A toy brand that sells online needs a push-along toy quadcopter for children from three years. A child rolls it over the floor, carries it, spins its four propellers with a finger, and puts a toy figure in and out of the cabin. The figure should stay in plain view. Nothing is powered, and nothing needs charging.

The toy arrives by parcel, ready to play with. Most returns in this class come from pieces that break in the post or come off within days, and a lost piece ends the play. It is used indoors, on hard floors and carpet, and wiped with a damp cloth. It must satisfy EN 71-1.

The maker is a plastics toy firm. It has injection, blow-moulding and thermoforming machines, a toolroom, printing and hand assembly, and buys fasteners, wire parts, turned parts, springs, rubber and packaging from regular suppliers.

| Need | Target or limit |
|---|---|
| Volume | 30,000 a year |
| Making cost, packed | about €3, tools apart |
| Size, ready to pack | at most 290 × 290 × 125 mm |
| Mass | at most 220 g |
| Figure | 50 g, 50 mm tall when seated, 30 mm wide |
| Pull on any propeller, along its axis | 90 N |
| Pull on any wheel, out of the toy | 90 N |
| Hand pressing on the seat | 90 N |
| Hand pushing on the top of the toy | 30 N |
| Drops onto a hard floor | five from 0.85 m, nothing comes off, no sharp edges |
| Standing | stays on its wheels on a 10° slope, also while a figure is being put in |

## Design

**What a child does to it**

The play loads are tiny: a 50 g figure weighs 0.5 N. Abuse sets the sizes. The hard cases are 90 N on one propeller or wheel, 90 N on the seat, 30 N on the top, and the drops. Below, z is height above the floor and the nose points to −y.

**1. Wheels under the body, propellers at the corners**

Wheels under the propellers would give a wide stance, but a hand on the seat would then load all four arms. I put the wheels in the belly, 43 mm apart across the toy and 56 mm along it, so that load goes straight down. The price is that a press of under 1 N on a guard's outer edge tips the toy until the guard, 21 mm up, meets the floor.

Each propeller sweeps 58 mm inside a guard of 62 mm inside and 84 mm outside. The 2 mm gap is too narrow for a fingertip. With hubs at x ±83 and y ±88, the toy is 250 × 260 mm.

**2. Two shells that close into tubes**

A blow-moulded body would be one hollow piece, but wheel seats and propeller pins would have to be added. Two injection-moulded shells, parted at z = 29, form these themselves. Closed, each guard is a tube 16 mm high, so 1.4 mm walls serve and mass stays down. A lip 0.7 mm thick and 1.2 mm high locates the seam.

All mouldings are polypropylene: an impact copolymer for the drops, a clarified grade where the figure must be seen. ABS is stiffer, but less forgiving of the strains in the snaps.

**3. Wheels that only a screwdriver can release**

Steel axles would add at least 60,000 bought pieces a year, and an axle shared by two wheels resists turning. At €3 I mould each wheel with its own two pins, 4 mm thick and 26 mm from end to end.

A sprung seat that lets a pin in can also let it out. Here each pin enters without force, 1.5 mm beside its seat, and moves over onto a rigid ledge. Eight pegs on the upper shell then fill the ways in. With play taken up, each ledge holds about 1.1 × 3.4 mm of pin: 90 / (2 × 1.1 × 3.4) = 12 MPa.

The wheel turns rather than slides if floor friction exceeds pin friction × 2 / 11.5. With 0.3 at the pin, 0.06 at the floor is enough.

**4. A stiff pin and a springy propeller**

A screw in each propeller means four more screws to buy and drive. A split pin on the shell would put the spring in the member being pulled, where its halves can fold inward. So the pin is stiff and unsplit, 5 mm across with a 2 mm core hole, and has two rigid barbs 6.9 mm across. Four fingers inside the propeller spring over them.

- Each finger overlaps a barb by 0.8 mm. About 6 mm² bears in all: 90 / 6 = 15 MPa.
- A finger is 7 mm long and 1.2 mm thick. Passing the barb would strain a flat strip by 1.5 × 1.2 × 0.8 / 7² = 3%; the finger's curved section makes that about 5%, once.
- Three spokes share the pull, 30 N each over 23 mm. They are channels 4.5 mm deep. If both ends of a spoke are held rigidly, about 285 N·mm on 17.5 mm³ at the groove's outer end gives 16 MPa.

Two windows in each hub let the mould reach the barbs' undersides without slides.

**5. Getting the figure in**

An open cockpit is cheapest but gives a 30 N push on the top nothing to act on except the seat back. A fixed roof leaves side openings only 39 mm high above the sill, tight for a hand holding a figure. A lift-off roof gets lost. I choose a clear canopy with open sides, hinged at the tail, that tips back 100°. It passes its balance point and stays open.

A thermoformed bubble would need its hinge and catch added. Injection moulding makes them in one piece: two pins with a flat, and a leaf that hooks 1.5 mm under the deck. When the canopy is shut, the flats leave 3.4 mm of pin to snap through a 2.5 mm throat; the pull that frees it again must still be worked out. As it opens, the full 4.4 mm turns across the throat.

**6. The seat press goes to the belly**

The cabin is a separate moulding, because its wells and hinge towers would complicate the upper shell's mould. Its floor stands on two hollow pillars, 10 mm across with 0.8 mm walls: 45 N / 23 mm² = 2 MPa. Four clips hold it to the deck. A web and two ribs reach 3 mm into the deck's openings and take sideways pushes, which would otherwise unhook the clips.

**Making**

- All six moulded designs are injection moulded; 30,000 toys a year carry the tools.
- Only the cabin's mould needs slides, two of them, for the hinge seats and the canopy's stops.
- Where a mould's cavity shuts on its core, as at the barbs, ledges and catch, the faces lean about 3°.
- The wheel parts round the middle of its tread and is drawn along its axle.
- Bought: eight ST2.9 × 9.5 pan-head tapping screws. There are no cables, cells or drives.

**Assembly and service**

1. Stand the wheels in a nest and lower the lower shell over them, pins beside their ledges.
2. Support the hubs and press on the propellers.
3. Close the upper shell; its pegs push the pins onto the ledges.
4. Drive four inner and four outer screws from below.
5. Press in the cabin until four clips catch.
6. Press the shut canopy straight down until pins and catch snap home.

Wheels can be changed by removing the eight screws. The propellers are meant to stay on.

**Check against the brief**

| Target | Verdict |
|---|---|
| 30,000 a year | not shown: twelve mouldings a toy make 360,000 a year; cavities, cycle and assembly times are to be worked out |
| €3 | not costed; served by one plastic family, moulded-on axles, five moulds without slides and eight bought pieces |
| Size | met: 260 × 250 × 110 mm, canopy shut, within 290 × 290 × 125 mm |
| Mass | to be tested: I aim at 170 g, but the pieces as drawn come to an estimated 189 g |
| Figure | met: about 58 mm above the cushion for 50 mm, and a cushion 35 mm wide for 30 mm |
| 90 N on a propeller | to be tested at the pin: barbs 15 MPa, spokes 16 MPa; missed at a blade's tip |
| 90 N on a wheel | to be tested: ledges 12 MPa, but the wheel's pins reach about 29 MPa in bending, over the 20 to 28 MPa at which impact copolymers yield; they must be thicker or of a stronger grade first |
| 90 N on the seat | to be tested: pillars 2 MPa; the belly between pillars and wheels is unproven |
| 30 N on the top | to be tested, at hinge and catch |
| Drops | to be tested, the clear canopy first |
| 10° slope | to be tested: estimated 17° backward with the canopy open, but without the push of the hand that seats the figure; if that tips it, the wheelbase must grow |
| EN 71-1 | to be tested |
| Post | open: no pack is drawn yet; it must be designed, then dropped with the toy inside |
| Carpet, damp cloth | carpet to be tried, with 7 mm under the belly; polypropylene stands wiping |

Besides the wheels' pins, these weak spots are still open, to be mended before release:

- A propeller blade pulled at its tip gives at an estimated 20 to 30 N, well before its pin does. Its root must be thickened, unless the brand, still to be asked, wants the 90 N at the cap only.
- A sideways pull of about 55 N on the seat back may free the first cabin clip. The cabin is far too big to swallow, and presses back in, but it needs deeper clips or a screw.
- Forced past its stop, the open canopy starts to yield at about 15 N on its nose. Its stop needs more section.

design.py (build123d, millimetres) builds the pieces and their assembly, and ends with product, the parts list, where each made piece names the folder of its shop programs. Its other words: bodies: what moves as one, the first standing still; joins: how the copies of a body hold; joints: a tree, each at 0 in the pose drawn; after: joints that move first; stops: copies that meet at the end of a range; rolls: how it runs on the floor; order: each copy with the way it comes from, and how far; show: about six seconds of the product at work; along: threaded on before the wire is fixed; limbs: a latch, tab or flap that bends as part of its piece; carries: the load of its use; yearly: how many are made in a year; spec: the ratings, loads, sizes and flows of such a product; tools: tool points with their payload. Part 1 of 2:

FILE: design.py
"""Push-along toy quadcopter: two screwed shells, an open-sided cabin with a tipping canopy, four propellers and four wheels."""
import functools
import itertools
import math

from build123d import *


# Whole toy; the nose is at -y
WIDTH, LENGTH, HEIGHT = 250, 260, 110
BELLY, SEAM = 7, 29
DECK, DECK_EDGE = 41, 0.5
WALL, CABIN_WALL, CANOPY_WALL = 1.4, 1.2, 1.4  # the first is that of the two shells
SEAM_WALL = 1.8  # the lower shell thickens toward the seam, to carry the lip
PLAY, FLOAT = 0.3, 0.4  # on every bearing's diameter; along a propeller's pin
DRAFT, FINE_DRAFT = 1.5, 0.6  # of walls; of ribs, slits and slides
SHUT_OFF = 3  # lean of the edges along which a mould's cavity shuts on its core
PAST = 2  # a hollow runs this far out of its open side
CORNERS = [(-1, -1), (1, -1), (1, 1), (-1, 1)]

# Hull: half outlines from nose to tail, and the flank as (share of the way from belly line to seam line, z)
SEAM_LINE = [(0, -73), (13, -72.5), (25, -71), (33, -67.5), (40, -61), (46, -50), (50, -34), (52.5, -8),
             (51.5, 12), (48.5, 32), (43, 50), (36, 64), (29, 71.5), (19, 75.5), (0, 76.5)]
BELLY_LINE = [(0, -58.5), (11, -58.5), (21, -57.5), (27, -55), (32, -50), (35.5, -42), (37.5, -29), (38, -8),
              (37.5, 10), (36, 28), (33, 42), (28, 52), (22, 57), (14, 59), (0, 59.5)]
FLANK = [(0, BELLY), (0.12, 7.6), (0.25, 9), (0.42, 11.7), (0.62, 15.5), (0.8, 19.8), (0.93, 24.2), (1, SEAM)]
FLANK_RUN = 15
RIM = [(0, SEAM), (0.3, 33), (0.8, 37), (1.5, DECK)]  # the upper shell's side as (inset, z)
SCOOP_X, SCOOP_Y, SCOOP_Z, SCOOP_R = 42.5, -5, 16, 160
SCOOP_LEAN, SCOOP_RISE, SCOOP_FILLET = 20, 28, 3
CHIN_W, CHIN_Y, CHIN_Z, CHIN_R = 54, -57, 15.5, 4
BAY_Y, BAY_DEPTH = -60.5, 1.6
LAMP_X, LAMP_W, LAMP_R = 20, 10, 1.5
GRILLE_W, GRILLE_L, GRILLE_ANGLE = 23, 4, 60
OVAL_Y, OVAL_W, OVAL_L, OVAL_H = -66, 7.5, 2, 0.6
TAIL_RIBS = [(33, 68, 12), (32, 70, 14), (29, 72, 16.2)]  # width, y of the crest, z of the underside
RIB_H, RIB_L, RIB_BOW = 2.2, 2.6, 0.4
DIMPLE_Y, DIMPLE_D, DIMPLE_DEPTH, PIP_D = -1, 7, 0.5, 2.6
FLOOR_RIB_T, FLOOR_RIB_H = 0.9, 4.5
PILLAR_Y, PILLAR_D, PILLAR_T, PILLAR_TAPER = 2.5, 10, 0.8, 0.3  # at the top

# Guards and arms
GUARD_OD, GUARD_ID, GUARD_DEPTH, GUARD_CROWN = 84, 62, 8, 5.4
ARM_ANGLE, ARM_START, ARM_STEP = 42, 35, 5
ARM_HALF_WIDTHS = [12.2, 10.9, 10.6, 11.8, 14, 16.6, 19.4]
ARM_DEPTHS = [6, 6, 6.1, 6.6, 7.5, 8.6, 9.8]
ARM_HEIGHTS = [6.6, 8, 9.1, 9.6, 9.9, 10.1, 10.3]
GUARD_BLEND, HULL_BLEND = 5, 2
SPOKE_ROOT_W, SPOKE_END_W, HUB_D = 7.2, 8, 16
SPOKE_DEPTH, GROOVE_W, GROOVE_FROM, GROOVE_TO = 4.5, 3.4, 11, 29  # the spokes are channels, open upward
WINDOW_W, WINDOW_L, WINDOW_R, BAR_W = 9.6, 9.6, 2, 3.2
LIP_T, LIP_H, LIP_GAP = 0.7, 1.2, 0.4

# Propeller and its pin
PIN_D, THRUST_D, CAP_D = 5, 9, 18.5
BARB_D, BARB_H, BARB_LAND, PIN_CORE_D, PIN_CHAMFER = 6.9, 2.6, 1.2, 2, 0.4
FINGER_FOOT, FINGER_TOP, FINGER_T, FINGER_GAP = 2, 9, 1.2, 1
CAP_H, CAP_R, CAP_RIB_T, CAP_RIB_PITCH = 10, 2.5, 0.9, 6.6
SLEEVE_T, SLEEVE_LIFT = 1, 0.2  # its rim runs just clear of the hub
PROP_WALL, PROP_LIFT = 1.2, 2
BLADE_LINE = [(5, 0.5), (7, -2.5), (12, -4), (18, -4.5), (24, -4), (27.5, -2.5), (29, 0.5), (27.3, 3.8), (23, 6), (18, 7), (12, 6.3), (7, 4)]
BLADE_MIDDLE, BLADE_L, BLADE_W = (17, 1.3), 24, 11.5
BLADE_H, BLADE_SLOPE = 4.5, 0.15  # at its middle, and rising toward the cap
PROP_ANGLES = [-7, 7, -6, 57]

# Wheels and their seats
WHEEL_X, WHEEL_Y, WHEEL_D, WHEEL_W, WHEEL_EDGE = 21.5, 28, 23, 12, 0.7
AXLE_D, AXLE_L, AXLE_CHAMFER = 4, 26, 0.3
TREAD_T, WEB_T, WEB_FILLET = 1.5, 1.3, 0.4
WHEEL_RIB_T, WHEEL_RIB_W, WHEEL_RIB_NOSE = 1, 11, 1.7
POCKET_L, POCKET_W, POCKET_END_W, POCKET_EDGE = 29, 16, 14.5, 1
POCKET_GAP, POCKET_LEAN = 1.8, 12
SEAT_L, SEAT_MOUTH = 26.8, 5.9
ARCH_END, SEAT_WALL, SEAT_LEAD = 9.4, 1.2, 0.5
ENTRY_Y, ENTRY_W, LEDGE_LAND = 1.5, 4.2, 0.8  # an axle goes in this far beside its seat, past a ledge
KEEPER_W, KEEPER_TIP, KEEPER_Z, KEEPER_WEDGE, KEEPER_PLAY = 3.4, 0.5, 7.8, 2.2, 0.05  # the pegs that shut the way in
BEAM_Y, BEAM_W, BEAM_R, BEAM_RIB_T, BEAM_RIB_H = 29.6, 8, 2, 0.9, 5  # the strips of deck that they hang from

# Screws: ISO 7049 ST2.9 x 9.5
SCREW_D, SCREW_L, POINT_L = 2.9, 9.5, 2.3
HEAD_D, HEAD_H, HEAD_R, CROSS_W, CROSS_T, CROSS_DEPTH = 5.5, 2.4, 1, 3, 0.6, 1.7
ARM_SCREW_R, ARM_SCREW_Z, GUARD_SCREW_Z = 48, 26.5, 23.7  # from the hub; under the heads
CUP_D, COUNTERBORE_D = 8.6, 6.2
CLEAR_D, PILOT_D, BOSS_D, LEAD_IN = 3.4, 2.3, 5.8, 0.5

# Cabin: rows are (z, half width, front y, back y, corner radius)
PLINTH = [(DECK, 42, -60, 42, 24), (51, 40.5, -58.5, 40.5, 22.5)]
DASH = [(45, 30, -56, -34.5, 10), (56, 27, -54, -37, 8), (66, 21, -51, -40.5, 5)]
WELL = [(43, 30, -32, 26, 9), (55, 31, -33, 27, 10)]
FOOTWELL = [(28.5, 24, -27.5, -8, 5), (45, 25, -28, -6.5, 6)]
CUSHION = [(DECK, 18, -2.5, 26, 5), (47, 17.5, -2, 26, 5)]
BACKREST = [(DECK, 20, 17, 58, 8), (56, 19.4, 19.5, 56.5, 8), (69, 18, 22, 54, 8), (80, 14, 24, 49, 7), (91, 11, 26.5, 42, 6)]
POST = [(DECK, 17, 36, 72.4, 4), (59.5, 16, 44, 71.7, 4)]  # the bridge between the hinge lugs
CABIN_EDGE, POST_EDGE, HEAD_EDGE, WELL_EDGE, WELL_RIM = 3, 1.6, 5, 2, 1.2
BUTTON_W, BUTTON_L, BUTTON_H, BUTTON_PITCH = 7, 3.5, 0.6, 11
CLIP_W, CLIP_T, CLIP_BARB, CLIP_NOSE, CLIP_GAP, CLIP_DROP = 10, 1.8, 1.3, 4.5, 0.2, 0.3
BRACE_T, BRACE_PITCH = 0.8, 16  # thickness of the cabin's ribs at the deck; spacing of the two beside a front clip
TOE_L, TOE_H, TOE_LEAD = 5, 3, 0.3  # the ribs' ends that stand in the deck's openings
DECK_LEDGE, DECK_SLOT = 2.5, 3.5
TAIL_HOLE_Y, TAIL_HOLE_W, TAIL_HOLE_L = 60, 28, 18  # in the deck, under the hinge

# Canopy, hinge and catch
CANOPY_LINE = [(0, -67.5), (13, -67), (24, -65.5), (31, -62.5), (38, -56), (44, -46), (48, -32), (50, -8),
               (49, 12), (47, 32), (43, 49), (37.5, 61.5), (30, 68), (20, 70), (0, 70.5)]
APEX_Y, FULLNESS, DOME_LEAN = 5, 2.3, 0.03
DOOR_FRONT, DOOR_BACK, DOOR_HALF, DOOR_TOP = -38, 33, 24, 90  # the open sides
DOOR_R, FOOT_R, TAIL_LIFT = 18, 4, 1
HINGE_Y, HINGE_Z, CANOPY_OPEN = 64, 70, 100
HINGE_D, HINGE_FLAT, HINGE_GAP, NOTCH_TOP = 4.4, 1.2, 0.5, 78  # the pins' flat lies this far before their axis
LUG_IN, LUG_OUT, LUG_TIP, LUG_R = 10.5, 21, 71.4, 1.5
LUG_FRONT, LUG_BACK, LUG_SHOULDER, LUG_TOP = 37, 73, 60, 71.3
JAW_ROOT, JAW_T, JAW_TOP, JAW_SLIT = 2.6, 1.9, 5, 1.2  # the sprung front jaw
JAW_HOOK, JAW_LIP, JAW_LAND = 0.6, 1.9, 0.5  # the throat's edges, before and behind the axis
CHEEK = [(-1, -28), (-10, -2), (-10.5, 25)]  # the front edge of the canopy's cheeks from the heel up, from the hinge's axis
CHEEK_T, LOBE_R, LOBE_L = 1.2, 3, 16
EAR_Y, EAR_T, EAR_X, EAR_H, EAR_R, EAR_WEB = 41, 2.2, 27, 11, 5, 1  # the stops on the backrest
CATCH_W, CATCH_L, CATCH_T, CATCH_ROOT, CATCH_BEND = 22, 21, 1.9, 2.1, 5  # thick at its foot and at its root
RECESS, RECESS_SIDE, TAB_L = 4.3, 3.5, 4  # behind the catch and beside its foot; the tab under the recess's wall
HOOK_OUT, HOOK_NOSE, HOOK_TIP = 1.9, 3, 0.8
CATCH_GAP, CATCH_LEAD, TAB_PLAY = 0.4, 0.7, 0.2

GUARD_R, GUARD_W = (GUARD_OD + GUARD_ID) / 4, (GUARD_OD - GUARD_ID) / 2
PROP_X, PROP_Y = (WIDTH - GUARD_OD) / 2, (LENGTH - GUARD_OD) / 2
SPOKE_Z, BARB_Z = SEAM - SPOKE_DEPTH, SEAM + FINGER_TOP + FLOAT
AXLE_Z, SEAT_R = WHEEL_D / 2, (AXLE_D + PLAY) / 2
LEDGE_Y, ENTRY_WALL = ENTRY_Y - ENTRY_W / 2, ENTRY_Y + ENTRY_W / 2
LEDGE_Z = AXLE_Z - math.sqrt(SEAT_R**2 - LEDGE_Y**2)
KEEPER_X = (ARCH_END + SEAT_L / 2) / 2
SEAT_TOP = AXLE_Z + SEAT_R + SEAT_WALL
CLIP_Z = DECK - WALL - CLIP_DROP
CATCH_Y, HOOK_Z = CANOPY_LINE[0][1], CLIP_Z
CATCH_SLOT = CATCH_GAP + RECESS + CANOPY_WALL + TAB_PLAY
HINGE_SEAT = (HINGE_D + PLAY) / 2
LUG_LEAN = (HINGE_Z - DECK) * math.tan(math.radians(FINE_DRAFT))
CHEEK_X = LUG_OUT + LUG_LEAN + HINGE_GAP  # its inner face, at the deck
CLIPS = [(PLINTH[0][1], -22, 0.6), (LUG_OUT + LUG_LEAN, 58, 0.2)]  # x of the outer face, y, room at each end of its slot
CLIP_WALLS = [(PLINTH[1][0], PLINTH[0][1] - PLINTH[1][1]),  # z of the top of the wall over each clip, and its lean
              (LUG_SHOULDER, LUG_LEAN * (LUG_SHOULDER - DECK) / (HINGE_Z - DECK))]
WHEELS = [(a * WHEEL_X, b * WHEEL_Y) for a, b in CORNERS]
SEAT_PLACES = [Location((x, y, 0), 0 if y > 0 else 180) for x, y in WHEELS]  # the way in lies toward the nearer end of the toy
HUBS = [(a * PROP_X, b * PROP_Y) for a, b in CORNERS]
ARM_PLACES = [Location((x, y, 0), b * (ARM_ANGLE if a > 0 else 180 - ARM_ANGLE)) for (x, y), (a, b) in zip(HUBS, CORNERS)]
GUARD_SCREWS = [tuple((place * Pos(GUARD_R, 0, GUARD_SCREW_Z)).position) for place in ARM_PLACES]
ARM_SCREWS = [tuple((place * Pos(-ARM_SCREW_R, 0, ARM_SCREW_Z)).position) for place in ARM_PLACES]
SCREWS = ARM_SCREWS + GUARD_SCREWS
UP, DOWN = (Align.CENTER, Align.CENTER, Align.MIN), (Align.CENTER, Align.CENTER, Align.MAX)


def tan(degrees):
    return math.tan(math.radians(degrees))


def mirrored(half):
    """The points of a symmetric section, from those on its right side."""
    return half + [(-u, v) for u, v in half[::-1] if u]


def smooth(points, guide):
    """A face inside a closed spline; faces that share a guide loft without twist."""
    points = [Vector(p) for p in points]
    steps = [(Vector(b) - Vector(a)).length for a, b in zip(guide, guide[1:] + guide[:1])]
    start = (points[1] - points[-1]) / (steps[0] + steps[-1])
    edge = Edge.make_spline(points + points[:1], [start, start], parameters=[0, *itertools.accumulate(steps)], scale=False)
    return Face(Wire([edge]))


def outline(half, z, inset=0.0):
    """A smooth, symmetric plan outline at height z, drawn in by inset."""
    points = [Vector(x, y, z) for x, y in mirrored(half)]
    ways = [(p - points[k - 1]).normalized() + (points[(k + 1) % len(points)] - p).normalized() for k, p in enumerate(points)]
    return smooth([p + Vector(-way.Y, way.X).normalized() * inset for p, way in zip(points, ways)], mirrored(SEAM_LINE))


def plan(row, inset, z):
    """The rounded rectangle of a cabin row at height z, drawn in by inset."""
    _, half, front, back, radius = row
    with BuildSketch(Plane.XY.offset(z)) as sketch:
        with Locations((0, (front + back) / 2)):
            RectangleRounded(2 * (half - inset), back - front - 2 * inset, radius - inset)
    return sketch.sketch


def wedge(half, z, lean, low, high):
    """A wedge along y, from low to high. Its sides lie at half from the middle at height z, and lean outward by lean."""
    with BuildPart() as part:
        with BuildSketch(Plane.XZ):
            Polygon(mirrored([(half + (h - z) * tan(lean), h) for h in (low, high)]), align=None)
        extrude(amount=LENGTH / 2, both=True)
    return part.part


# Bodies of the two shells. With inset 0 each is the skin; with the wall as inset, the room inside it.
# The wall is thicker by extra at the seam.

def scoop(inset):
    """What the hollow in the right flank takes away."""
    x, z, axis = SCOOP_X - inset, SCOOP_Z + inset * 0.7, Axis((SCOOP_X + SCOOP_R, SCOOP_Y, 0), (0, 0, 1))
    with BuildPart() as part:
        with BuildSketch(Plane.XZ.offset(-SCOOP_Y)) as section:
            Polygon((x - z * tan(SCOOP_LEAN), 0), (x + FLANK_RUN, 0), (x + FLANK_RUN, z + FLANK_RUN * tan(SCOOP_RISE)), (x, z), align=None)
            fillet(section.vertices().sort_by_distance((x, z, 0))[0], SCOOP_FILLET + inset)
        revolve(axis=axis)
    return part.part.rotate(axis, 180)


def hull(inset, extra=0.0):
    """The boat-shaped underbody, with a scoop in each flank and a step under its nose."""
    sections = []
    for k, (share, z) in enumerate(FLANK):
        before, after = FLANK[max(k - 1, 0)], FLANK[min(k + 1, len(FLANK) - 1)]
        slope = {BELLY: 0, SEAM: math.pi / 2}.get(z, math.atan2(after[1] - before[1], (after[0] - before[0]) * FLANK_RUN))
        line = [(bx + (sx - bx) * share, by + (sy - by) * share) for (bx, by), (sx, sy) in zip(BELLY_LINE, SEAM_LINE)]
        sections.append(outline(line, z + inset * math.cos(slope), inset * math.sin(slope) + extra * share**3))
    if inset:
        sections.append(outline(SEAM_LINE, SEAM + PAST, inset + extra - PAST * tan(DRAFT)))
    with BuildPart() as part:
        loft(sections)
        add([scoop(inset), scoop(inset).mirror(Plane.YZ)], mode=Mode.SUBTRACT)
        with BuildSketch(Plane.XY.offset(BELLY - 1)):
            with Locations((0, CHIN_Y + inset)):
                RectangleRounded(CHIN_W + 2 * inset, 2 * FLANK_RUN, CHIN_R + inset, align=(Align.CENTER, Align.MAX))
        extrude(amount=CHIN_Z - BELLY + 1 + inset, taper=2 * DRAFT, mode=Mode.SUBTRACT)
        # Two lamp bays and the grille, in the step's ceiling
        with BuildSketch(Plane.XY.offset(CHIN_Z + inset)):
            with Locations((LAMP_X, BAY_Y), (-LAMP_X, BAY_Y)):
                RectangleRounded(LAMP_W, FLANK_RUN, LAMP_R, align=(Align.CENTER, Align.MAX))
            with Locations((0, BAY_Y - GRILLE_L / 2)):
                Trapezoid(GRILLE_W, GRILLE_L, GRILLE_ANGLE, rotation=180)
            if inset:
                offset(amount=inset * 0.7, kind=Kind.INTERSECTION)
        extrude(amount=BAY_DEPTH, taper=10, mode=Mode.SUBTRACT)
    return part.part


def rim(inset):
    """The upper shell's body, from the seam up to the deck."""
    sections = [outline(SEAM_LINE, z, lean + inset) for lean, z in RIM[:-1]]
    sections.append(outline(SEAM_LINE, DECK - (inset or DECK_EDGE), RIM[-1][0] + inset * 0.8))
    if inset:
        sections.insert(0, outline(SEAM_LINE, SEAM - PAST, inset - PAST * tan(DRAFT)))
    with BuildPart() as part:
        loft(sections)
        if not inset:
            # The deck's edge is bevelled, so that it cannot scratch
            loft([sections[-1], outline(SEAM_LINE, DECK, RIM[-1][0] + DECK_EDGE)], ruled=True)
    return part.part


def guard(inset, side, extra=0.0):
    """Half a guard ring about the z axis, below (-1) or above (1) the seam."""
    half, crown, foot = GUARD_W / 2 - inset - extra, GUARD_CROWN - inset - extra, SEAM - side * (PAST if inset else 0)
    top = SEAM + side * (GUARD_DEPTH - inset)
    shoulder = top - side * (crown - 0.2)
    with BuildPart() as part:
        with BuildSketch(Plane.YZ):
            with BuildLine():
                Polyline((GUARD_R - crown, shoulder), (GUARD_R - half, foot), (GUARD_R + half, foot), (GUARD_R + crown, shoulder))
                ThreePointArc((GUARD_R + crown, shoulder), (GUARD_R, top), (GUARD_R - crown, shoulder))
            make_face()
        revolve(axis=Axis.Z)
    return part.part


def arm(inset, side, extra=0.0):
    """Half an arm, round-backed and flared at both ends; the hub is at x = 0 and the hull toward -x."""
    with BuildPart() as part:
        for k, (half, height) in enumerate(zip(ARM_HALF_WIDTHS, ARM_HEIGHTS if side > 0 else ARM_DEPTHS)):
            near = ARM_HALF_WIDTHS[max(k - 1, 0):k + 2]
            half -= (inset + extra) * math.hypot(1, (near[-1] - near[0]) / ARM_STEP / (len(near) - 1))
            with BuildSketch(Plane((-ARM_START - k * ARM_STEP, 0, SEAM), x_dir=(0, side, 0), z_dir=(1, 0, 0))):
                Ellipse(half, height - inset)
                split(bisect_by=Plane.ZX)
                if inset:
                    Rectangle(2 * half, PAST, align=(Align.CENTER, Align.MAX))
        loft()
    return part.part


def creases(builder, face=SEAM):
    """The edges that the last union made, off its flat face."""
    return [edge for edge in builder.edges(Select.NEW) if abs((edge @ 0.5).Z - face) > 0.01]


def frame(body, inset, side, extra=0.0):
    """A body with its four arms and guards, blended into each other."""
    with BuildPart() as corner:
        add(guard(inset, side, extra))
        add(arm(inset, side, extra))
        fillet(creases(corner, SEAM - side * (PAST if inset else 0)), GUARD_BLEND + inset + extra)
    with BuildPart() as part:
        add(body)
        with Locations(*ARM_PLACES):
            add(corner.part)
        if not inset:
            fillet(creases(part), HULL_BLEND)
    return part.part


def seam_plan(inset, z):
    """Hull, arms and guards as one face, as they lie at the seam, drawn in by inset."""
    neck = arm(inset, -1).faces().sort_by(Axis.Z)[-1].translate((0, 0, -SEAM - PAST))
    with BuildSketch(Plane.XY.offset(z)) as sketch:
        with Locations(*HUBS):
            Circle(GUARD_OD / 2 - inset)
            Circle(GUARD_ID / 2 + inset, mode=Mode.SUBTRACT)
        with Locations(*ARM_PLACES):
            add(neck)
        fillet([v for v in sketch.vertices() for hub in HUBS if abs(math.dist((v.X, v.Y), hub) - GUARD_OD / 2 + inset) < 0.01 and abs(v.Y - hub[1]) > 1], GUARD_BLEND + inset)
        add(outline(SEAM_LINE, 0, inset))
    return sketch.sketch


# Lower shell

def pocket(wall):
    """A wheel's pocket about x = y = 0, or with a wall the hood over it."""
    end, middle, length = POCKET_END_W / 2 + wall, POCKET_W / 2 + wall, POCKET_L / 2 + wall + 1
    roof, lean, mouth = WHEEL_D / 2 + POCKET_GAP + wall, math.radians(POCKET_LEAN), BELLY - 1
    y, z = roof * math.cos(lean), AXLE_Z + roof * math.sin(lean)
    foot = y + (z - mouth) * tan(POCKET_LEAN)
    with BuildPart() as part:
        with BuildSketch(Plane.XY.offset(mouth)):
            with BuildLine():
                for way in (1, -1):
                    ThreePointArc((way * end, -length), (way * middle, 0), (way * end, length))
                    Line((-end, way * length), (end, way * length))
            make_face()
        extrude(amount=WHEEL_D + 2 * wall, taper=DRAFT)
        with BuildSketch(Plane.YZ):
            with BuildLine():
                Polyline((-y, z), (-foot, mouth), (foot, mouth), (y, z))
                ThreePointArc((y, z), (0, AXLE_Z + roof), (-y, z))
            make_face()
        extrude(amount=POCKET_W, both=True, mode=Mode.INTERSECT)
    return part.part


def between_ledges():
    """The room between a wheel's two ledges, whose ends lean"""
    roof = AXLE_Z + SEAT_R
    return wedge(ARCH_END, roof, -SHUT_OFF, BELLY - 1, roof)


def axle_seats():
    """Both seats of a wheel, from below: an arch that bears the axle, and beside it the way in, past the ledge."""
    wall, roof = ENTRY_WALL + 0.1, AXLE_Z + SEAT_R
    mouth = [(wall, BELLY), (wall, BELLY - 1), (wall - SEAT_MOUTH, BELLY - 1), (wall - SEAT_MOUTH, BELLY)]
    with BuildPart() as part:
        with BuildSketch(Plane.YZ) as arch:
            Polygon(*mouth, (-SEAT_R, roof), (ENTRY_WALL, roof), align=None)
            fillet(arch.vertices().group_by(Axis.Y)[-1], SEAT_R)
        extrude(amount=SEAT_L / 2, both=True)
        add(between_ledges(), mode=Mode.INTERSECT)
        with BuildSketch(Plane.YZ):
            Polygon(*mouth, (LEDGE_Y, LEDGE_Z - LEDGE_LAND), (LEDGE_Y, LEDGE_Z), (ENTRY_WALL, LEDGE_Z), align=None)
        extrude(amount=SEAT_L / 2, both=True)
    return part.part


def seat_windows():
    """The two sockets over a wheel's ledges: the mould's core forms the ledges through them, and the keepers stand in them"""
    lean, neck, top = (SEAT_TOP - AXLE_Z) * tan(FINE_DRAFT), SEAT_TOP - SEAT_LEAD, SEAT_TOP + 1
    with BuildPart() as part:
        with BuildSketch(Plane.YZ.offset(ARCH_END)):
            with BuildLine():
                Polyline((LEDGE_Y, LEDGE_Z), (ENTRY_WALL, LEDGE_Z), (ENTRY_WALL + 2 * lean, neck), (ENTRY_WALL + SEAT_LEAD, SEAT_TOP),
                         (ENTRY_WALL + SEAT_LEAD, top), (-SEAT_R - 2 * lean, top), (-SEAT_R, AXLE_Z))
                RadiusArc((-SEAT_R, AXLE_Z), (LEDGE_Y, LEDGE_Z), -SEAT_R)
            make_face()
        extrude(amount=SEAT_L / 2 - ARCH_END)
        mirror(about=Plane.YZ)
        add(between_ledges(), mode=Mode.SUBTRACT)
    return part.part


def between_barbs():
    """The room between a propeller pin's two barbs, which widens upward from the hub's bar"""
    neck = BAR_W / 2 + (BARB_Z - SEAM) * tan(SHUT_OFF)
    with BuildPart() as part:
        add(wedge(BAR_W / 2, SEAM, SHUT_OFF, SEAM, BARB_Z))
        add(wedge(neck, BARB_Z, FINE_DRAFT, BARB_Z, BARB_Z + BARB_H + PAST))
    return part.part


def propeller_pin():
    """Two barbs over the hub's windows, drafted downward; between them a blade, drafted upward, whose lobes guide the propeller's foot."""
    pin, barb, top, lobe = PIN_D / 2, BARB_D / 2, BARB_Z + BARB_H, SEAM + FINGER_FOOT
    with BuildPart() as middle:
        with BuildSketch(Plane.XZ):
            Polygon((0, SEAM), (barb, SEAM), (barb, lobe), (pin + 0.03, lobe + 1), (pin - 0.05, top - PIN_CHAMFER), (pin - PIN_CHAMFER / 2, top), (0, top), align=None)
        revolve(axis=Axis.Z)
        add(between_barbs(), mode=Mode.INTERSECT)
    with BuildPart() as part:
        with BuildSketch(Plane.XZ):
            Polygon((0, SPOKE_Z), (pin - 0.1, SPOKE_Z), (pin + 0.02, BARB_Z), (barb, BARB_Z), (barb, BARB_Z + BARB_LAND), (pin, top), (0, top), align=None)
        revolve(axis=Axis.Z)
        add(between_barbs(), mode=Mode.SUBTRACT)
        add(middle.part)
    return part.part


def spider():
    """Three spokes, the hub and its pin; one spoke points to +y."""
    lean, reach = SPOKE_DEPTH * tan(1), GUARD_ID / 2 + SEAM_WALL / 2
    with BuildPart() as spoke:
        with BuildSketch(Plane.XY.offset(SEAM)):
            Polygon(mirrored([(SPOKE_ROOT_W / 2, 0), (SPOKE_END_W / 2, reach)]), align=None)
        extrude(amount=SPOKE_DEPTH, dir=(0, 0, -1), taper=1)
        with BuildSketch(Plane.XY.offset(SEAM)):
            SlotCenterPoint((0, (GROOVE_FROM + GROOVE_TO) / 2), (0, GROOVE_TO - GROOVE_W / 2), GROOVE_W)
        extrude(amount=WALL - SPOKE_DEPTH, taper=2 * DRAFT, mode=Mode.SUBTRACT)
    with BuildPart() as part:
        with Locations((0, 0, SPOKE_Z)):
            Cone(HUB_D / 2 - lean, HUB_D / 2, SPOKE_DEPTH, align=UP)
        with PolarLocations(0, 3):
            add(spoke.part)
        # Two windows beside a bar, through which the mould's cavity forms the pin's barbs
        with BuildSketch(Plane.XY.offset(SPOKE_Z)):
            RectangleRounded(WINDOW_W + 2 * lean, WINDOW_L + 2 * lean, WINDOW_R + lean)
        extrude(amount=SPOKE_DEPTH, taper=1, mode=Mode.SUBTRACT)
        with BuildSketch(Plane.XZ):
            Polygon(mirrored([(BAR_W / 2 - lean, SPOKE_Z), (BAR_W / 2, SEAM)]), align=None)
        extrude(amount=WINDOW_L / 2 + 1, both=True)
        add(propeller_pin())
        with Locations((0, 0, BARB_Z + BARB_H)):
            Cone(PIN_CORE_D / 2 - 0.1, PIN_CORE_D / 2 + 0.1, BARB_Z + BARB_H - SEAM + WALL, align=DOWN, mode=Mode.SUBTRACT)
    return part.part


def lower_room():
    """The hollow of the lower shell, round the wheel hoods, axle seats, floor ribs and screw cups."""
    with BuildPart() as hood:
        add(pocket(WALL))
        with BuildSketch(Plane.XY.offset(BELLY)):
            with Locations((0, ENTRY_Y / 2)):
                RectangleRounded(SEAT_L + 2 * SEAT_WALL, SEAT_MOUTH + 2 * SEAT_WALL + 0.4, 1)
        extrude(amount=SEAT_TOP - BELLY, taper=DRAFT)
        add(seat_windows(), mode=Mode.SUBTRACT)
    with BuildPart() as part:
        add(frame(hull(WALL, SEAM_WALL - WALL), WALL, -1, SEAM_WALL - WALL))
        with Locations(*SEAT_PLACES):
            add(hood.part, mode=Mode.SUBTRACT)
        # Ribs that tie the seats and hoods together
        with BuildSketch(Plane.XY.offset(BELLY + WALL)):
            with GridLocations(0, 2 * WHEEL_Y, 1, 2):
                Rectangle(2 * WHEEL_X - SEAT_L - SEAT_WALL, FLOOR_RIB_T)
            with GridLocations(2 * WHEEL_X, 0, 2, 1):
                Rectangle(FLOOR_RIB_T, 2 * WHEEL_Y - POCKET_L + WALL)
        extrude(amount=FLOOR_RIB_H, taper=FINE_DRAFT, mode=Mode.SUBTRACT)
        with Locations(*[(x, y, z + WALL) for x, y, z in SCREWS]):
            Cone(CUP_D / 2 + 0.4, CUP_D / 2 + 0.2, GUARD_DEPTH, align=DOWN, mode=Mode.SUBTRACT)
    return part.part


def make_lower_shell():
    with BuildPart() as part:
        add(frame(hull(0), 0, -1))
        # The oval over the grille
        with BuildSketch(Plane.XY.offset(CHIN_Z)):
            with Locations((0, OVAL_Y)):
                SlotOverall(OVAL_W, OVAL_L)
        extrude(amount=OVAL_H, taper=15, mode=Mode.SUBTRACT)
        # Tail ribs
        for width, crest, z in TAIL_RIBS:
            x, y = (width - RIB_L) / 2, crest - RIB_L / 2
            with BuildSketch(Plane.XY.offset(z)):
                SlotArc(Edge.make_three_point_arc((-x, y - RIB_BOW), (0, y), (x, y - RIB_BOW)), RIB_L)
            extrude(amount=RIB_H, dir=(0, 0, 1))
        # Dimple round the gate's pip
        with BuildSketch(Plane.XZ.offset(-DIMPLE_Y)):
            with BuildLine():
                chord = Line((PIP_D / 2, BELLY), (DIMPLE_D / 2, BELLY))
                SagittaArc(chord @ 0, chord @ 1, DIMPLE_DEPTH)
            make_face()
        revolve(axis=Axis((0, DIMPLE_Y, 0), (0, 0, 1)), mode=Mode.SUBTRACT)
        # Round bosses for the screws in the guards
        with Locations(*[(x, y, SEAM - GUARD_DEPTH - 0.1) for x, y, _ in GUARD_SCREWS]):
            Cone(CUP_D / 2, CUP_D / 2 + 0.1, GUARD_DEPTH / 2, align=UP)
        # Lip along the seam
        extrude(seam_plan(SEAM_WALL - LIP_T, SEAM), LIP_H, dir=(0, 0, 1))
        # Spokes, hubs and propeller pins
        with Locations(*[Location((x, y, 0), 180 if y > 0 else 0) for x, y in HUBS]):
            add(spider())
        add(lower_room(), mode=Mode.SUBTRACT)
        # Two hollow pillars under the cabin's floor, beside the seat
        height = WELL[0][0] - CABIN_WALL - BELLY - WALL
        with Locations((WHEEL_X, PILLAR_Y, BELLY + WALL), (-WHEEL_X, PILLAR_Y, BELLY + WALL)):
            Cone(PILLAR_D / 2 + PILLAR_TAPER, PILLAR_D / 2, height, align=UP)
            Cone(PILLAR_D / 2 - PILLAR_T - PILLAR_TAPER, PILLAR_D / 2 - PILLAR_T, height, align=UP, mode=Mode.SUBTRACT)
        # Wheel pockets and axle seats
        with Locations(*SEAT_PLACES):
            add(pocket(0), mode=Mode.SUBTRACT)
            add(axle_seats(), mode=Mode.SUBTRACT)
        ends = part.edges().filter_by(Axis.X).filter_by_position(Axis.Z, BELLY - 0.01, BELLY + 0.01)
        fillet([ends.sort_by_distance((x, y + way * POCKET_L / 2, BELLY))[0] for x, y in WHEELS for way in (1, -1)], POCKET_EDGE)
        # Counterbored screw holes
        with Locations(*SCREWS):
            Cone(COUNTERBORE_D / 2 + 0.1, COUNTERBORE_D / 2, 2 * HEAD_H, align=DOWN, mode=Mode.SUBTRACT)
            Cylinder(CLEAR_D / 2, WALL, align=UP, mode=Mode.SUBTRACT)
    return part.part


# Upper shell

def deck_openings():
    """The openings in the deck under the cabin, which leave two beams to carry the keepers, and the slots for the cabin's clips"""
    with BuildPart() as part:
        with BuildSketch(Plane.XY.offset(DECK)) as holes:
            add(plan(PLINTH[0], DECK_LEDGE, 0))
            with Locations((0, BEAM_Y + LENGTH / 2)):
                Rectangle(WIDTH, LENGTH, mode=Mode.SUBTRACT)
            with Locations((0, -BEAM_Y - BEAM_W / 2)):
                Rectangle(WIDTH, BEAM_W, mode=Mode.SUBTRACT)
            fillet(holes.vertices().filter_by(lambda v: min(abs(abs(v.Y) - y) for y in (BEAM_Y, BEAM_Y + BEAM_W)) < 0.01), BEAM_R)
            with Locations((0, TAIL_HOLE_Y)):
                RectangleRounded(TAIL_HOLE_W, TAIL_HOLE_L, 2 * BEAM_R)
            for x, y, room in CLIPS:
                with Locations(*[(way * (x + CLIP_GAP - DECK_SLOT / 2), y) for way in (1, -1)]):
                    Rectangle(DECK_SLOT, CLIP_W + 2 * room)
        extrude(amount=-WALL)
    return part.part


def keeper():
    """A peg that hangs from the deck into a seat's socket: its wedge pushes the axle onto the ledge, and it then fills the way in"""
    back, shoulder, root = ENTRY_WALL - KEEPER_PLAY, KEEPER_Z + KEEPER_WEDGE, DECK - WALL
    lean = (root - shoulder) * tan(FINE_DRAFT)
    rows = [(KEEPER_Z, KEEPER_W - 2 * SEAT_LEAD, back - KEEPER_TIP - 0.1, back - 0.1), (shoulder, KEEPER_W, SEAT_R, back),
            (root, KEEPER_W + 2 * lean, SEAT_R - lean, back + lean)]
    with BuildPart() as part:
        for z, width, near, far in rows:
            with BuildSketch(Plane.XY.offset(z)):
                with Locations((0, (near + far) / 2)):
                    Rectangle(width, far - near)
        loft(ruled=True)
    return part.part


def make_upper_shell():
    with BuildPart() as room:
        add(frame(rim(WALL), WALL, 1))
        # A rib under each beam, from wall to wall
        with BuildSketch(Plane.XY.offset(DECK - WALL)):
            with GridLocations(0, 2 * WHEEL_Y + SEAT_R + ENTRY_WALL, 1, 2):
                Rectangle(WIDTH, BEAM_RIB_T)
        extrude(amount=-BEAM_RIB_H, taper=FINE_DRAFT, mode=Mode.SUBTRACT)
    with BuildPart() as part:
        add(frame(rim(0), 0, 1))
        add(room.part, mode=Mode.SUBTRACT)
        # Rebate for the lower shell's lip
        extrude(seam_plan(SEAM_WALL - LIP_T - LIP_GAP, SEAM), LIP_H + LIP_GAP, dir=(0, 0, 1), mode=Mode.SUBTRACT)
        add(deck_openings(), mode=Mode.SUBTRACT)
        # Slot for the canopy's catch: its front edge leads the hook in, its back edge holds the canopy's tab against the thumb
        with BuildSketch(Plane.YZ):
            with Locations((CATCH_Y - CATCH_GAP, DECK)):
                Polygon((-CATCH_LEAD, 0), (0, -CATCH_LEAD), (0, -WALL), (CATCH_SLOT, -WALL), (CATCH_SLOT, 0), align=None)
        extrude(amount=CATCH_W / 2 + CATCH_GAP, both=True, mode=Mode.SUBTRACT)
        # A keeper at each end of each axle
        with Locations(*SEAT_PLACES):
            with Locations((KEEPER_X, 0), (-KEEPER_X, 0)):
                add(keeper())
        # Blind bosses that stand on the lower shell's screw cups
        for screws, height in ((ARM_SCREWS, ARM_HEIGHTS[3]), (GUARD_SCREWS, GUARD_DEPTH)):
            foot, roof = screws[0][2] + WALL, SEAM + height - WALL + 0.2
            with Locations(*[(x, y, foot) for x, y, _ in screws]):
                Cone(BOSS_D / 2 - 0.1, BOSS_D / 2, roof - foot, align=UP)
                Cone(PILOT_D / 2 + 0.05, PILOT_D / 2 - 0.05, roof - foot - 0.2, align=UP, mode=Mode.SUBTRACT)
                Cone(CLEAR_D / 2, PILOT_D / 2, LEAD_IN, align=UP, mode=Mode.SUBTRACT)
    return part.part


# Cabin

def mound(rows, inset, edge=CABIN_EDGE):
    """A drafted body with a rounded top edge, or the room under it."""
    heights = [rows[0][0] - inset / 5, *(row[0] for row in rows[1:-1]), rows[-1][0] - inset]
    with BuildPart() as part:
        loft([plan(row, inset, z) for row, z in zip(rows, heights)], ruled=len(rows) == 2)
        fillet(part.faces().sort_by(Axis.Z)[-1].edges(), edge - inset)
    return part.part


def well(rows, wall):
    """A drafted well with a rounded floor, or with a wall its outside."""
    with BuildPart() as part:
        loft([plan(rows[0], -wall, rows[0][0] - wall), plan(rows[1], -wall, rows[1][0])], ruled=True)
        fillet(part.faces().sort_by(Axis.Z)[0].edges(), WELL_EDGE + wall)
    return part.part


def lug(inset):
    """The right hinge lug, a hollow tower with the jaws on its shoulder; or the room in it, which rises behind the pin's seat."""
    foot, shoulder, lean = DECK - inset / 5, LUG_SHOULDER - inset, (LUG_BACK - LUG_TIP) / (LUG_TOP - DECK)
    front, saddle, crest = HINGE_Y - HINGE_SEAT, HINGE_Y - HINGE_SEAT + JAW_SLIT + inset, HINGE_Z + JAW_TOP
    if inset:
        top = [(saddle, shoulder), (saddle + 0.2, HINGE_Z - HINGE_SEAT - inset), (HINGE_Y + HINGE_SEAT, HINGE_Z - HINGE_SEAT - inset),
               (HINGE_Y + HINGE_SEAT + inset, HINGE_Z - inset), (HINGE_Y + HINGE_SEAT + inset + 0.1, LUG_TOP - inset / 2), (LUG_BACK, LUG_TOP - 1.5 * inset)]
    else:
        top = [(front - JAW_ROOT - 1, shoulder), (front - JAW_ROOT, shoulder + 1), (front - JAW_T, HINGE_Z + HINGE_SEAT), (front - JAW_LAND, crest),
               (HINGE_Y, crest), (HINGE_Y + HINGE_SEAT, crest - 1.5), (LUG_TIP, LUG_TOP), (LUG_BACK, LUG_TOP - 1)]
    with BuildPart() as part:
        for z in (foot, crest):
            half, back = (LUG_OUT - LUG_IN) / 2 + (HINGE_Z - z) * tan(FINE_DRAFT) - inset, LUG_BACK - (z - DECK) * lean - inset
            with BuildSketch(Plane.XY.offset(z)):
                with Locations(((LUG_IN + LUG_OUT) / 2, back)):
                    RectangleRounded(2 * half, back, LUG_R - inset / 2, align=(Align.CENTER, Align.MAX))
        loft(ruled=True)
        with BuildSketch(Plane.YZ):
            Polygon((LUG_FRONT + inset, foot), (POST[1][2] + 1 + inset, shoulder), *top, (LUG_BACK + 1, foot), align=None)
        extrude(amount=2 * LUG_OUT, mode=Mode.INTERSECT)
    return part.part


def cockpit(inset):
    """Sill, wells, dashboard, seat and hinge lugs, or the room under them."""
    with BuildPart() as part:
        add(mound(PLINTH, inset))
        extrude(plan(FOOTWELL[1], -PAST - inset, DECK), FOOTWELL[0][0] - DECK - PAST - inset)
        for rows in (WELL, FOOTWELL):
            add(well(rows, inset), mode=Mode.SUBTRACT)
            if not inset:
                fillet(part.edges(Select.NEW), WELL_RIM)
        add([mound(DASH, inset), mound(CUSHION, inset), mound(POST, inset, POST_EDGE), mound(BACKREST, inset, HEAD_EDGE)])
        add([lug(inset), lug(inset).mirror(Plane.YZ)])
    return part.part


def hinge_seat(length):
    """The seat through the right lug, with its throat, its lead-in and the slit that frees the front jaw; it widens outward, for its slide."""
    slit, land = HINGE_Z - LUG_SHOULDER, HINGE_SEAT + JAW_LAND
    with BuildPart() as part:
        with BuildSketch(Plane.YZ.offset(LUG_IN - HINGE_GAP)):
            with Locations((HINGE_Y, HINGE_Z)):
                Circle(HINGE_SEAT)
                Polygon((-JAW_HOOK, 0), (JAW_LIP, 0), (JAW_LIP, land - JAW_LAND), (HINGE_SEAT + 1, JAW_TOP + 1), (-HINGE_SEAT, JAW_TOP + 1), (-JAW_HOOK, land), align=None)
            with Locations((HINGE_Y - HINGE_SEAT + JAW_SLIT / 2 + 0.1, HINGE_Z - slit / 2 + 0.2)):
                SlotOverall(slit, JAW_SLIT, rotation=90)
        extrude(amount=length, taper=-FINE_DRAFT)
    return part.part


def ear_foot(y):
    """The height at which the front edge of the open canopy's heel passes y."""
    a, b = [Vector(point).rotate(Axis.Z, -CANOPY_OPEN) for point in CHEEK[:2]]
    return HINGE_Z + a.Y + (y - HINGE_Y - a.X) * (b.Y - a.Y) / (b.X - a.X)


def under_ears(inner, outer):
    """The room under the right ear, from inner to outer in x; its ceiling is the stop's face, and rises outward for its slide."""
    with BuildPart() as part:
        for x in (inner, outer):
            grow = (x - CHEEK_X) * tan(FINE_DRAFT)
            front, back = EAR_Y - EAR_T - grow, EAR_Y + EAR_T + grow
            with BuildSketch(Plane.YZ.offset(x)):
                Polygon((front, DECK), (back, DECK), (back, ear_foot(back) + grow), (front, ear_foot(front) + grow), align=None)
        loft(ruled=True)
    return part.part


def tail_web():
    """The web across the tail as it lies at the deck, with a flange against each side of the tail's hole"""
    span = TAIL_HOLE_W - 2 * CLIP_GAP
    with BuildSketch(Plane.XY.offset(DECK)) as sketch:
        with Locations((0, TAIL_HOLE_Y)):
            Rectangle(span, BRACE_T)
            with GridLocations(span - BRACE_T, 0, 2, 1):
                Rectangle(BRACE_T, TOE_L)
    return sketch.sketch


def braces():
    """Inside the cabin: a thicker wall over each clip, a rib across the sill on each side of a front clip, and the tail's web"""
    sill, front, _ = CLIPS[0]
    with BuildPart() as part:
        for (x, y, _), (top, lean) in zip(CLIPS, CLIP_WALLS):
            for z, inset in ((DECK, 0), (top, lean)):
                with BuildSketch(Plane.XY.offset(z)):
                    with Locations((x - inset, y)):
                        Rectangle(CLIP_T, CLIP_W + 2 * (z - DECK) * tan(FINE_DRAFT), align=(Align.MAX, Align.CENTER))
            loft(ruled=True)
        with BuildSketch(Plane.XY.offset(DECK)):
            with Locations((sill, front - BRACE_PITCH / 2), (sill, front + BRACE_PITCH / 2)):
                Rectangle(sill - FOOTWELL[1][1], BRACE_T, align=(Align.MAX, Align.CENTER))
        extrude(amount=PLINTH[1][0] - DECK, taper=-FINE_DRAFT)
        mirror(about=Plane.YZ)
        extrude(tail_web(), amount=LUG_SHOULDER - DECK, taper=-FINE_DRAFT)
    return part.part


def toes():
    """The tail's web and a rib in each sill run on into the deck's openings. They take a push from the side, which would unhook the clips"""
    sill, front, _ = CLIPS[0]
    with BuildPart() as part:
        with BuildSketch(Plane.XY.offset(DECK)):
            with Locations((sill - DECK_LEDGE - CLIP_GAP, front + BRACE_PITCH / 2)):
                Rectangle(TOE_L, BRACE_T, align=(Align.MAX, Align.CENTER))
            mirror(about=Plane.YZ)
        extrude(amount=-TOE_H, taper=FINE_DRAFT)
        extrude(tail_web(), amount=-TOE_H, taper=FINE_DRAFT)
        for toe in part.solids():
            ends = toe.edges().group_by(Axis.Z)[0].filter_by(Axis.Y).group_by(Axis.X)
            chamfer(ends[0] + ends[-1], TOE_LEAD)
    return part.part


def make_cabin():
    foot = ear_foot(EAR_Y)
    with BuildPart() as ears:
        # Two ears on the backrest. The open canopy's heels come up under them, so that its pins are pressed down into their seats
        with BuildSketch(Plane.XZ) as shape:
            Polygon(mirrored([(EAR_X, foot - 1), (EAR_X - 0.5, foot + EAR_H * 0.7), (BACKREST[-1][1] - PAST, foot + EAR_H)]), align=None)
            fillet(shape.vertices().group_by(Axis.Y)[1], EAR_R)
        extrude(amount=-LENGTH / 2)
        with BuildSketch(Plane.XY.offset(foot - 1)):
            with Locations((0, EAR_Y)):
                SlotOverall(2 * EAR_X - 0.4, EAR_T)
        extrude(amount=EAR_H + 2, taper=1, mode=Mode.INTERSECT)
        add([under_ears(0, EAR_X + 1), under_ears(0, EAR_X + 1).mirror(Plane.YZ)], mode=Mode.SUBTRACT)
    with BuildPart() as room:
        add(cockpit(CABIN_WALL))
        # A web inside the backrest ties the ears together
        with BuildSketch(Plane.XY.offset(foot - PAST)):
            with Locations((0, EAR_Y)):
                Rectangle(2 * EAR_X, EAR_WEB)
        extrude(amount=2 * EAR_H, taper=-FINE_DRAFT, mode=Mode.SUBTRACT)
        add(braces(), mode=Mode.SUBTRACT)
    with BuildPart() as clips:
        # Four clips that catch under the deck
        for x, y, _ in CLIPS:
            with BuildSketch(Plane.XZ.offset(-y)):
                Polygon((x - CLIP_T, DECK), (x - CLIP_T + 0.1, CLIP_Z), (x - CABIN_WALL + 0.1, CLIP_Z - CLIP_NOSE), (x - 0.4, CLIP_Z - CLIP_NOSE),
                        (x + CLIP_BARB, CLIP_Z - 0.5), (x + CLIP_BARB, CLIP_Z), (x, CLIP_Z), (x, DECK), align=None)
            extrude(amount=CLIP_W / 2, both=True)
        mirror(about=Plane.YZ)
    with BuildPart() as part:
        add(cockpit(0))
        add(ears.part)
        add(room.part, mode=Mode.SUBTRACT)
        # Jaws for the canopy's pins
        seat = hinge_seat(LUG_OUT)
        add([seat, seat.mirror(Plane.YZ)], mode=Mode.SUBTRACT)
        add(clips.part)
        add(toes())
        # Three buttons on the dashboard
        z, _, front, back, _ = DASH[-1]
        with BuildSketch(Plane.XY.offset(z)):
            with Locations((0, (front + back) / 2)):
                with GridLocations(BUTTON_PITCH, 0, 3, 1):
                    SlotOverall(BUTTON_W, BUTTON_L)
        extrude(amount=BUTTON_H, taper=15)
    return part.part


# Canopy

def dome(inset):
    """The bubble, or the room in it."""
    sections = [outline(CANOPY_LINE, DECK - PAST, inset - PAST * DOME_LEAN)]
    for angle in (*range(0, 90, 10), 87):
        rise, size = (f(math.radians(angle)) ** (2 / FULLNESS) for f in (math.sin, math.cos))
        size *= 1 - DOME_LEAN * rise
        line = [(x * size, APEX_Y + (y - APEX_Y) * size) for x, y in CANOPY_LINE]
        sections.append(outline(line, DECK + (HEIGHT - DECK - inset) * (rise if angle <= 80 else 1), inset * size))
    with BuildPart() as part:
        loft(sections)
    return part.part


def cheek_x(z):
    """The inner and the outer face of the right cheek, at height z."""
    lean = (z - DECK) * tan(FINE_DRAFT)
    return CHEEK_X - lean, CHEEK_X + CHEEK_T + lean


def recess(wall):
    """The recess in the windscreen that the catch hangs in, or with a wall its back, which runs up into the bubble"""
    with BuildPart() as part:
        for rise in (0, PAST + CATCH_L * (2 if wall else 1)):
            back, side = (rise * tan(lean) for lean in ((FINE_DRAFT, FINE_DRAFT) if wall else (-FINE_DRAFT, -SHUT_OFF)))
            with BuildSketch(Plane.XY.offset(DECK - PAST + rise)):
                with Locations((0, CATCH_Y + RECESS + wall + back)):
                    RectangleRounded(CATCH_W + 2 * (RECESS_SIDE + wall + side), 2 * RECESS + wall + back + side, 0.8 + wall, align=(Align.CENTER, Align.MAX))
        loft(ruled=True)
    return part.part


def catch():
    """A leaf that hangs from the recess's brow and hooks under the deck. A thumb presses it back against the recess's wall, and no further"""
    lean, hook = CATCH_L * tan(FINE_DRAFT), HOOK_Z - DECK
    with BuildPart() as part:
        with BuildSketch(Plane.YZ) as side:
            with Locations((CATCH_Y, DECK)):
                Polygon((0, hook), (-HOOK_OUT, hook), (-HOOK_OUT, hook - 0.5), (CATCH_T - 0.1 - HOOK_TIP, hook - HOOK_NOSE), (CATCH_T - 0.1, hook - HOOK_NOSE), (CATCH_T, 0),
                        (CATCH_ROOT + lean, CATCH_L), (RECESS + lean, CATCH_L), (RECESS + lean, CATCH_L + CATCH_T), (lean, CATCH_L + CATCH_T), align=None)
            fillet(side.vertices().sort_by_distance((CATCH_Y, DECK + CATCH_L + CATCH_T))[0], CATCH_T)
            fillet(side.vertices().sort_by_distance((CATCH_Y + CATCH_ROOT, DECK + CATCH_L))[0], CATCH_T / 3)
        extrude(amount=CATCH_W, both=True)
        with BuildSketch(Plane.XZ) as face:
            tip, root = [(CATCH_W / 2 + h * tan(SHUT_OFF), DECK + h) for h in (hook - HOOK_NOSE, CATCH_L)]
            Polygon(mirrored([tip, root, (root[0] - lean, root[1] + 2 * CATCH_T)]), align=None)
            fillet(face.vertices().group_by(Axis.Y)[0], HOOK_NOSE / 2)
        extrude(amount=LENGTH / 2, mode=Mode.INTERSECT)
    return part.part


def canopy_cuts():
    """All that is cut from the bubble from below: its foot, the open sides, the notch for the lugs, the recess for the catch."""
    reach, tail, web = LENGTH / 2, DECK + TAIL_LIFT, LUG_IN - HINGE_GAP
    with BuildPart() as part:
        with BuildSketch(Plane.YZ) as side:
            Polygon((-reach, 0), (reach, 0), (reach, tail), (DOOR_BACK, tail), (DOOR_HALF, DOOR_TOP), (-DOOR_HALF, DOOR_TOP), (DOOR_FRONT, DECK), (-reach, DECK), align=None)
            fillet([side.vertices().sort_by_distance(foot)[0] for foot in ((DOOR_FRONT, DECK), (DOOR_BACK, tail))], FOOT_R)
            fillet(side.vertices().group_by(Axis.Y)[-1], DOOR_R)
        extrude(amount=reach, both=True)
        with BuildSketch(Plane.XZ.offset(-BACKREST[-1][3])):
            Polygon(mirrored([(CHEEK_X, DECK), (cheek_x(NOTCH_TOP)[0], NOTCH_TOP), (web + 0.1, NOTCH_TOP), (web, HINGE_Z)]), align=None)
        extrude(amount=-DOOR_BACK)
        add(recess(0))
    return part.part


def hinge_pin():
    """The right pin, from the web between the lugs to the cheek. It passes the throat by its flat, and locks in the jaws as it turns"""
    web = LUG_IN - HINGE_GAP
    with BuildPart() as part:
        with BuildSketch(Plane.YZ.offset(web - CHEEK_T)):
            with Locations((HINGE_Y, HINGE_Z)):
                Circle(HINGE_D / 2)
            split(bisect_by=Plane.YZ.offset(HINGE_Y - HINGE_FLAT))
        extrude(amount=CHEEK_X - web + CHEEK_T)
    return part.part

def make_canopy():
    with BuildPart() as cheek:
        with BuildSketch(Plane.YZ):
            with Locations((HINGE_Y, HINGE_Z)):
                Polygon((CHEEK[0][0], -HINGE_Z / 2), *CHEEK, (LUG_OUT, CHEEK[-1][1]), (LUG_OUT, -HINGE_Z / 2), align=None)
        extrude(amount=WIDTH / 2)
        with BuildSketch(Plane.XZ):
            Polygon(*[(x, BELLY) for x in cheek_x(BELLY)], *[(x, HEIGHT) for x in cheek_x(HEIGHT)[::-1]], align=None)
        extrude(amount=-LENGTH / 2, mode=Mode.INTERSECT)
    with BuildPart() as room:
        add(dome(CANOPY_WALL))
        # A cheek along each side of the notch carries a pin, and ends in the heel that stops the open canopy
        add([cheek.part, cheek.part.mirror(Plane.YZ)], mode=Mode.SUBTRACT)
        add(recess(CANOPY_WALL), mode=Mode.SUBTRACT)
    with BuildPart() as roots:
        # A pin's two roots: a lobe on the cheek's back, and a gusset under the web
        with BuildSketch(Plane((CHEEK_X + CHEEK_T, HINGE_Y, HINGE_Z), x_dir=(0, 1, 0), z_dir=(1, 0, tan(FINE_DRAFT)))):
            Circle(LOBE_R)
            Polygon((-LOBE_R, 0), (0, -LOBE_L), (LOBE_R + LOBE_L * tan(SHUT_OFF), -LOBE_L), (LOBE_R, 0), align=None)
        extrude(amount=2 * CHEEK_T, dir=(-1, 0, 0))
        with BuildSketch(Plane.YZ.offset(LUG_IN - HINGE_GAP - CHEEK_T)):
            with Locations((HINGE_Y, HINGE_Z)):
                rise = NOTCH_TOP - HINGE_Z - PAST
                Polygon((-HINGE_FLAT, 0), (HINGE_FLAT, 0), (-HINGE_FLAT - rise * tan(SHUT_OFF), rise), align=None)
        extrude(amount=2 * CHEEK_T)
        mirror(about=Plane.YZ)
    with BuildPart() as part:
        add(dome(0))
        add(room.part, mode=Mode.SUBTRACT)
        add(roots.part)
        add(canopy_cuts(), mode=Mode.SUBTRACT)
        add([hinge_pin(), hinge_pin().mirror(Plane.YZ)])
        add(catch())
        # A tab behind the hook guards it, and stands in the deck's slot so that a press bends the leaf and not the whole canopy
        with BuildSketch(Plane.YZ):
            with Locations((CATCH_Y + RECESS, DECK)):
                Polygon((0, 0), (0.1, -TAB_L), (CANOPY_WALL / 2 + 0.1, -TAB_L), (CANOPY_WALL - 0.05, -WALL), (CANOPY_WALL, 0), align=None)
        extrude(amount=CATCH_W / 2 - HOOK_NOSE, both=True)
    return part.part


# Propeller, wheel and screw

def blade(inset):
    """A round-backed blade along +x, or the hollow under it."""
    cx, cy = BLADE_MIDDLE
    sections = []
    for angle in map(math.radians, (0, 25, 45, 62, 78)):
        narrower = BLADE_W - (BLADE_W - 2 * inset) * math.cos(angle)
        points = [(cx + (x - cx) * (1 - narrower / BLADE_L), cy + (y - cy) * (1 - narrower / BLADE_W)) for x, y in BLADE_LINE]
        sections.append(smooth([(x, y, PROP_LIFT - inset / 20 + (BLADE_H + (cx - x) * BLADE_SLOPE - inset) * math.sin(angle)) for x, y in points], BLADE_LINE))
    with BuildPart() as part:
        loft(sections)
    return part.part


def cap(inset):
    """The propeller's round middle, or the hollow under it."""
    base, top = PROP_LIFT - inset / 20, PROP_LIFT + CAP_H - inset
    with BuildPart() as part:
        with BuildSketch(Plane.XZ) as section:
            Polygon((0, base), (CAP_D / 2 - inset, base), (CAP_D / 2 - inset - CAP_H * tan(DRAFT), top), (0, top), align=None)
            fillet(section.vertices().sort_by_distance((CAP_D / 2, top))[0], CAP_R - inset)
        revolve(axis=Axis.Z)
    return part.part


@functools.cache
def make_propeller():
    """Stands on its thrust face, at z = 0. Four fingers spring over the pin's barbs, and then run on the pin under them."""
    bore, tip, top = (BARB_D + PLAY) / 2, (PIN_D + PLAY) / 2, PROP_LIFT + CAP_H
    moat, lean = bore + FINGER_T + FINGER_GAP, CAP_H * tan(1)
    with BuildPart() as room:
        add(cap(PROP_WALL))
        # Ribs that carry each blade's sides on to the sleeve
        with BuildSketch(Plane.XY.offset(top)):
            with PolarLocations(0, 3):
                with Locations(*[(CAP_D / 3, BLADE_LINE[0][1] + way * CAP_RIB_PITCH / 2) for way in (1, -1)]):
                    Rectangle(CAP_D / 3, CAP_RIB_T + lean)
        extrude(amount=-CAP_H, taper=FINE_DRAFT, mode=Mode.SUBTRACT)
        with PolarLocations(0, 3):
            add(blade(PROP_WALL))
    with BuildPart() as fingers:
        with BuildSketch(Plane.XZ):
            Polygon((bore, FINGER_FOOT), (bore + FINGER_T, FINGER_FOOT), (tip + FINGER_T, FINGER_TOP), (tip, FINGER_TOP), align=None)
        revolve(axis=Axis.Z)
        for plane in (Plane.XZ, Plane.YZ):
            with BuildSketch(plane):
                Polygon(mirrored([(FINGER_GAP / 2 - lean / 2, FINGER_FOOT), (FINGER_GAP / 2, FINGER_TOP)]), align=None)
            extrude(amount=moat, both=True, mode=Mode.SUBTRACT)
    with BuildPart() as part:
        add(cap(0))
        with PolarLocations(0, 3):
            add(blade(0))
        add(room.part, mode=Mode.SUBTRACT)
        # Sleeve, with the floor that the fingers stand on. When a blade is lifted, its rim comes down on the hub and spares the pin
        with BuildSketch(Plane.XZ):
            Polygon((0, 0), (THRUST_D / 2, 0), (THRUST_D / 2 + SLEEVE_LIFT, SLEEVE_LIFT), (moat + SLEEVE_T, SLEEVE_LIFT), (moat + SLEEVE_T + lean, top - PROP_WALL / 2),
                    (0, top - PROP_WALL / 2), align=None)
        revolve(axis=Axis.Z)
        with BuildSketch(Plane.XZ):
            Polygon((0, 0), (bore + PIN_CHAMFER / 2, 0), (bore, PIN_CHAMFER), (bore, FINGER_FOOT), (moat, FINGER_FOOT), (moat + lean, top), (0, top), align=None)
        revolve(axis=Axis.Z, mode=Mode.SUBTRACT)
        add(fingers.part)
    return part.part


@functools.cache
def make_wheel():
    """Tread, web, ribs and axle in one, along x; cored from both sides."""
    tread, side, end, pin, web = WHEEL_D / 2, WHEEL_W / 2, AXLE_L / 2, AXLE_D / 2, WEB_T / 2
    lean, rib, reach = side * tan(1), WHEEL_RIB_W / 2, tread - TREAD_T / 2
    with BuildPart() as ribs:
        # Four ribs a side prop the axle close to its seats
        with BuildSketch(Plane.YZ):
            Rectangle(WHEEL_D, WHEEL_RIB_T)
            Rectangle(WHEEL_RIB_T, WHEEL_D)
        extrude(amount=end, taper=FINE_DRAFT, both=True)
        with BuildSketch():
            Polygon(mirrored([(rib + WHEEL_RIB_NOSE + pin, 0), (rib, pin + WHEEL_RIB_NOSE), (rib, reach)]), align=None)
        revolve(axis=Axis.X, mode=Mode.INTERSECT)
    with BuildPart() as part:
        with BuildSketch() as section:
            Polygon((0, 0), (end, 0), (end, pin - AXLE_CHAMFER), (end - AXLE_CHAMFER, pin - lean / 2), (web, pin + lean * 0.7),
                    (web, tread - TREAD_T - lean), (side, tread - TREAD_T), (side, tread - lean), (0, tread), align=None)
            fillet(section.vertices().sort_by_distance((side, tread))[0], WHEEL_EDGE)
            fillet(section.vertices().group_by(Axis.X)[1], WEB_FILLET)
            mirror(about=Plane.YZ)
        revolve(axis=Axis.X)
        add(ribs.part)
    return part.part


@functools.cache
def make_screw():
    """ISO 7049 tapping screw, pan head with a cross recess."""
    with BuildPart() as part:
        with BuildSketch(Plane.XZ) as section:
            Polygon((0, -SCREW_L), (0.3, -SCREW_L), (SCREW_D / 2, POINT_L - SCREW_L), (SCREW_D / 2, 0), (HEAD_D / 2, 0), (HEAD_D / 2, HEAD_H), (0, HEAD_H), align=None)
            fillet(section.vertices().sort_by_distance((HEAD_D / 2, HEAD_H))[0], HEAD_R)
        revolve(axis=Axis.Z)
        for plane in (Plane.XZ, Plane.YZ):
            with BuildSketch(plane):
                Polygon(mirrored([(CROSS_T, HEAD_H - CROSS_DEPTH), (CROSS_W / 2, HEAD_H)]), align=None)
            extrude(amount=CROSS_T / 2, both=True, mode=Mode.SUBTRACT)
    return part.part


if __name__ == "__main__":
    assembly = Compound(children=[
        Location() * make_lower_shell(),  # Lower shell-1
        Location() * make_upper_shell(),  # Upper shell-1
        Location() * make_cabin(),  # Cabin-1
        Location() * make_canopy(),  # Canopy-1
        *[Location((x, y, SEAM), angle) * make_propeller() for (x, y), angle in zip(HUBS, PROP_ANGLES)],  # Propeller
        *[Location((x, y, AXLE_Z)) * make_wheel() for x, y in WHEELS],  # Wheel
        *[Location(at, (180, 0, 0)) * make_screw() for at in SCREWS],  # Screw
    ])

GREY, DARK, BLACK = "#8c8c8c plastic", "#3a3a3c plastic", "#1e1e1e plastic"
FOUR = (1, 2, 3, 4)
# The toy is pushed and flicked by hand: it has no drives, cells, boards or cables.
product = {
    "name": "Toy quadcopter",
    "yearly": 30000,
    "pieces": {
        "Lower shell": {"folder": "lower_shell", "material": "PP", "finish": GREY},  # an impact copolymer
        "Upper shell": {"folder": "upper_shell", "material": "PP", "finish": DARK},  # an impact copolymer
        "Cabin": {"folder": "cabin", "material": "PP", "finish": GREY},  # an impact copolymer
        "Canopy": {"folder": "canopy", "material": "PP", "finish": "clear"},  # a clarified random copolymer
        "Propeller": {"folder": "propeller", "material": "PP", "finish": BLACK},  # an impact copolymer
        "Wheel": {"folder": "wheel", "material": "PP", "finish": BLACK},  # an impact copolymer
        "Screw": {"bought": f"TAPPING {SCREW_D}x{SCREW_L}"},
    },
    "bodies": {
        "frame": ["Lower shell-1", "Upper shell-1", "Cabin-1"],
        "canopy": ["Canopy-1"],
        **{f"propeller {n}": [f"Propeller-{n}"] for n in FOUR},
        **{f"wheel {n}": [f"Wheel-{n}"] for n in FOUR},
    },
    "joins": [
        ["Cabin-1", "Upper shell-1", "snap"],
        # Canopy and propellers only pass a snap on their way in; home, they are captive and turn freely
        ["Canopy-1", "Cabin-1", "snap"],
        *[[f"Propeller-{n}", "Lower shell-1", "snap"] for n in FOUR],
    ],
    "joints": [
        *[{"name": f"propeller {n}", "type": "hinge", "on": "frame", "moves": f"propeller {n}", "at": [x, y, SEAM], "axis": [0, 0, 1]} for n, (x, y) in zip(FOUR, HUBS)],
        *[{"name": f"wheel {n}", "type": "hinge", "on": "frame", "moves": f"wheel {n}", "at": [x, y, AXLE_Z], "axis": [1, 0, 0]} for n, (x, y) in zip(FOUR, WHEELS)],
        {"name": "canopy", "type": "hinge", "on": "frame", "moves": "canopy", "at": [0, HINGE_Y, HINGE_Z], "axis": [-1, 0, 0],
         "range": [0, CANOPY_OPEN], "after": {"catch": CATCH_BEND}},
    ],
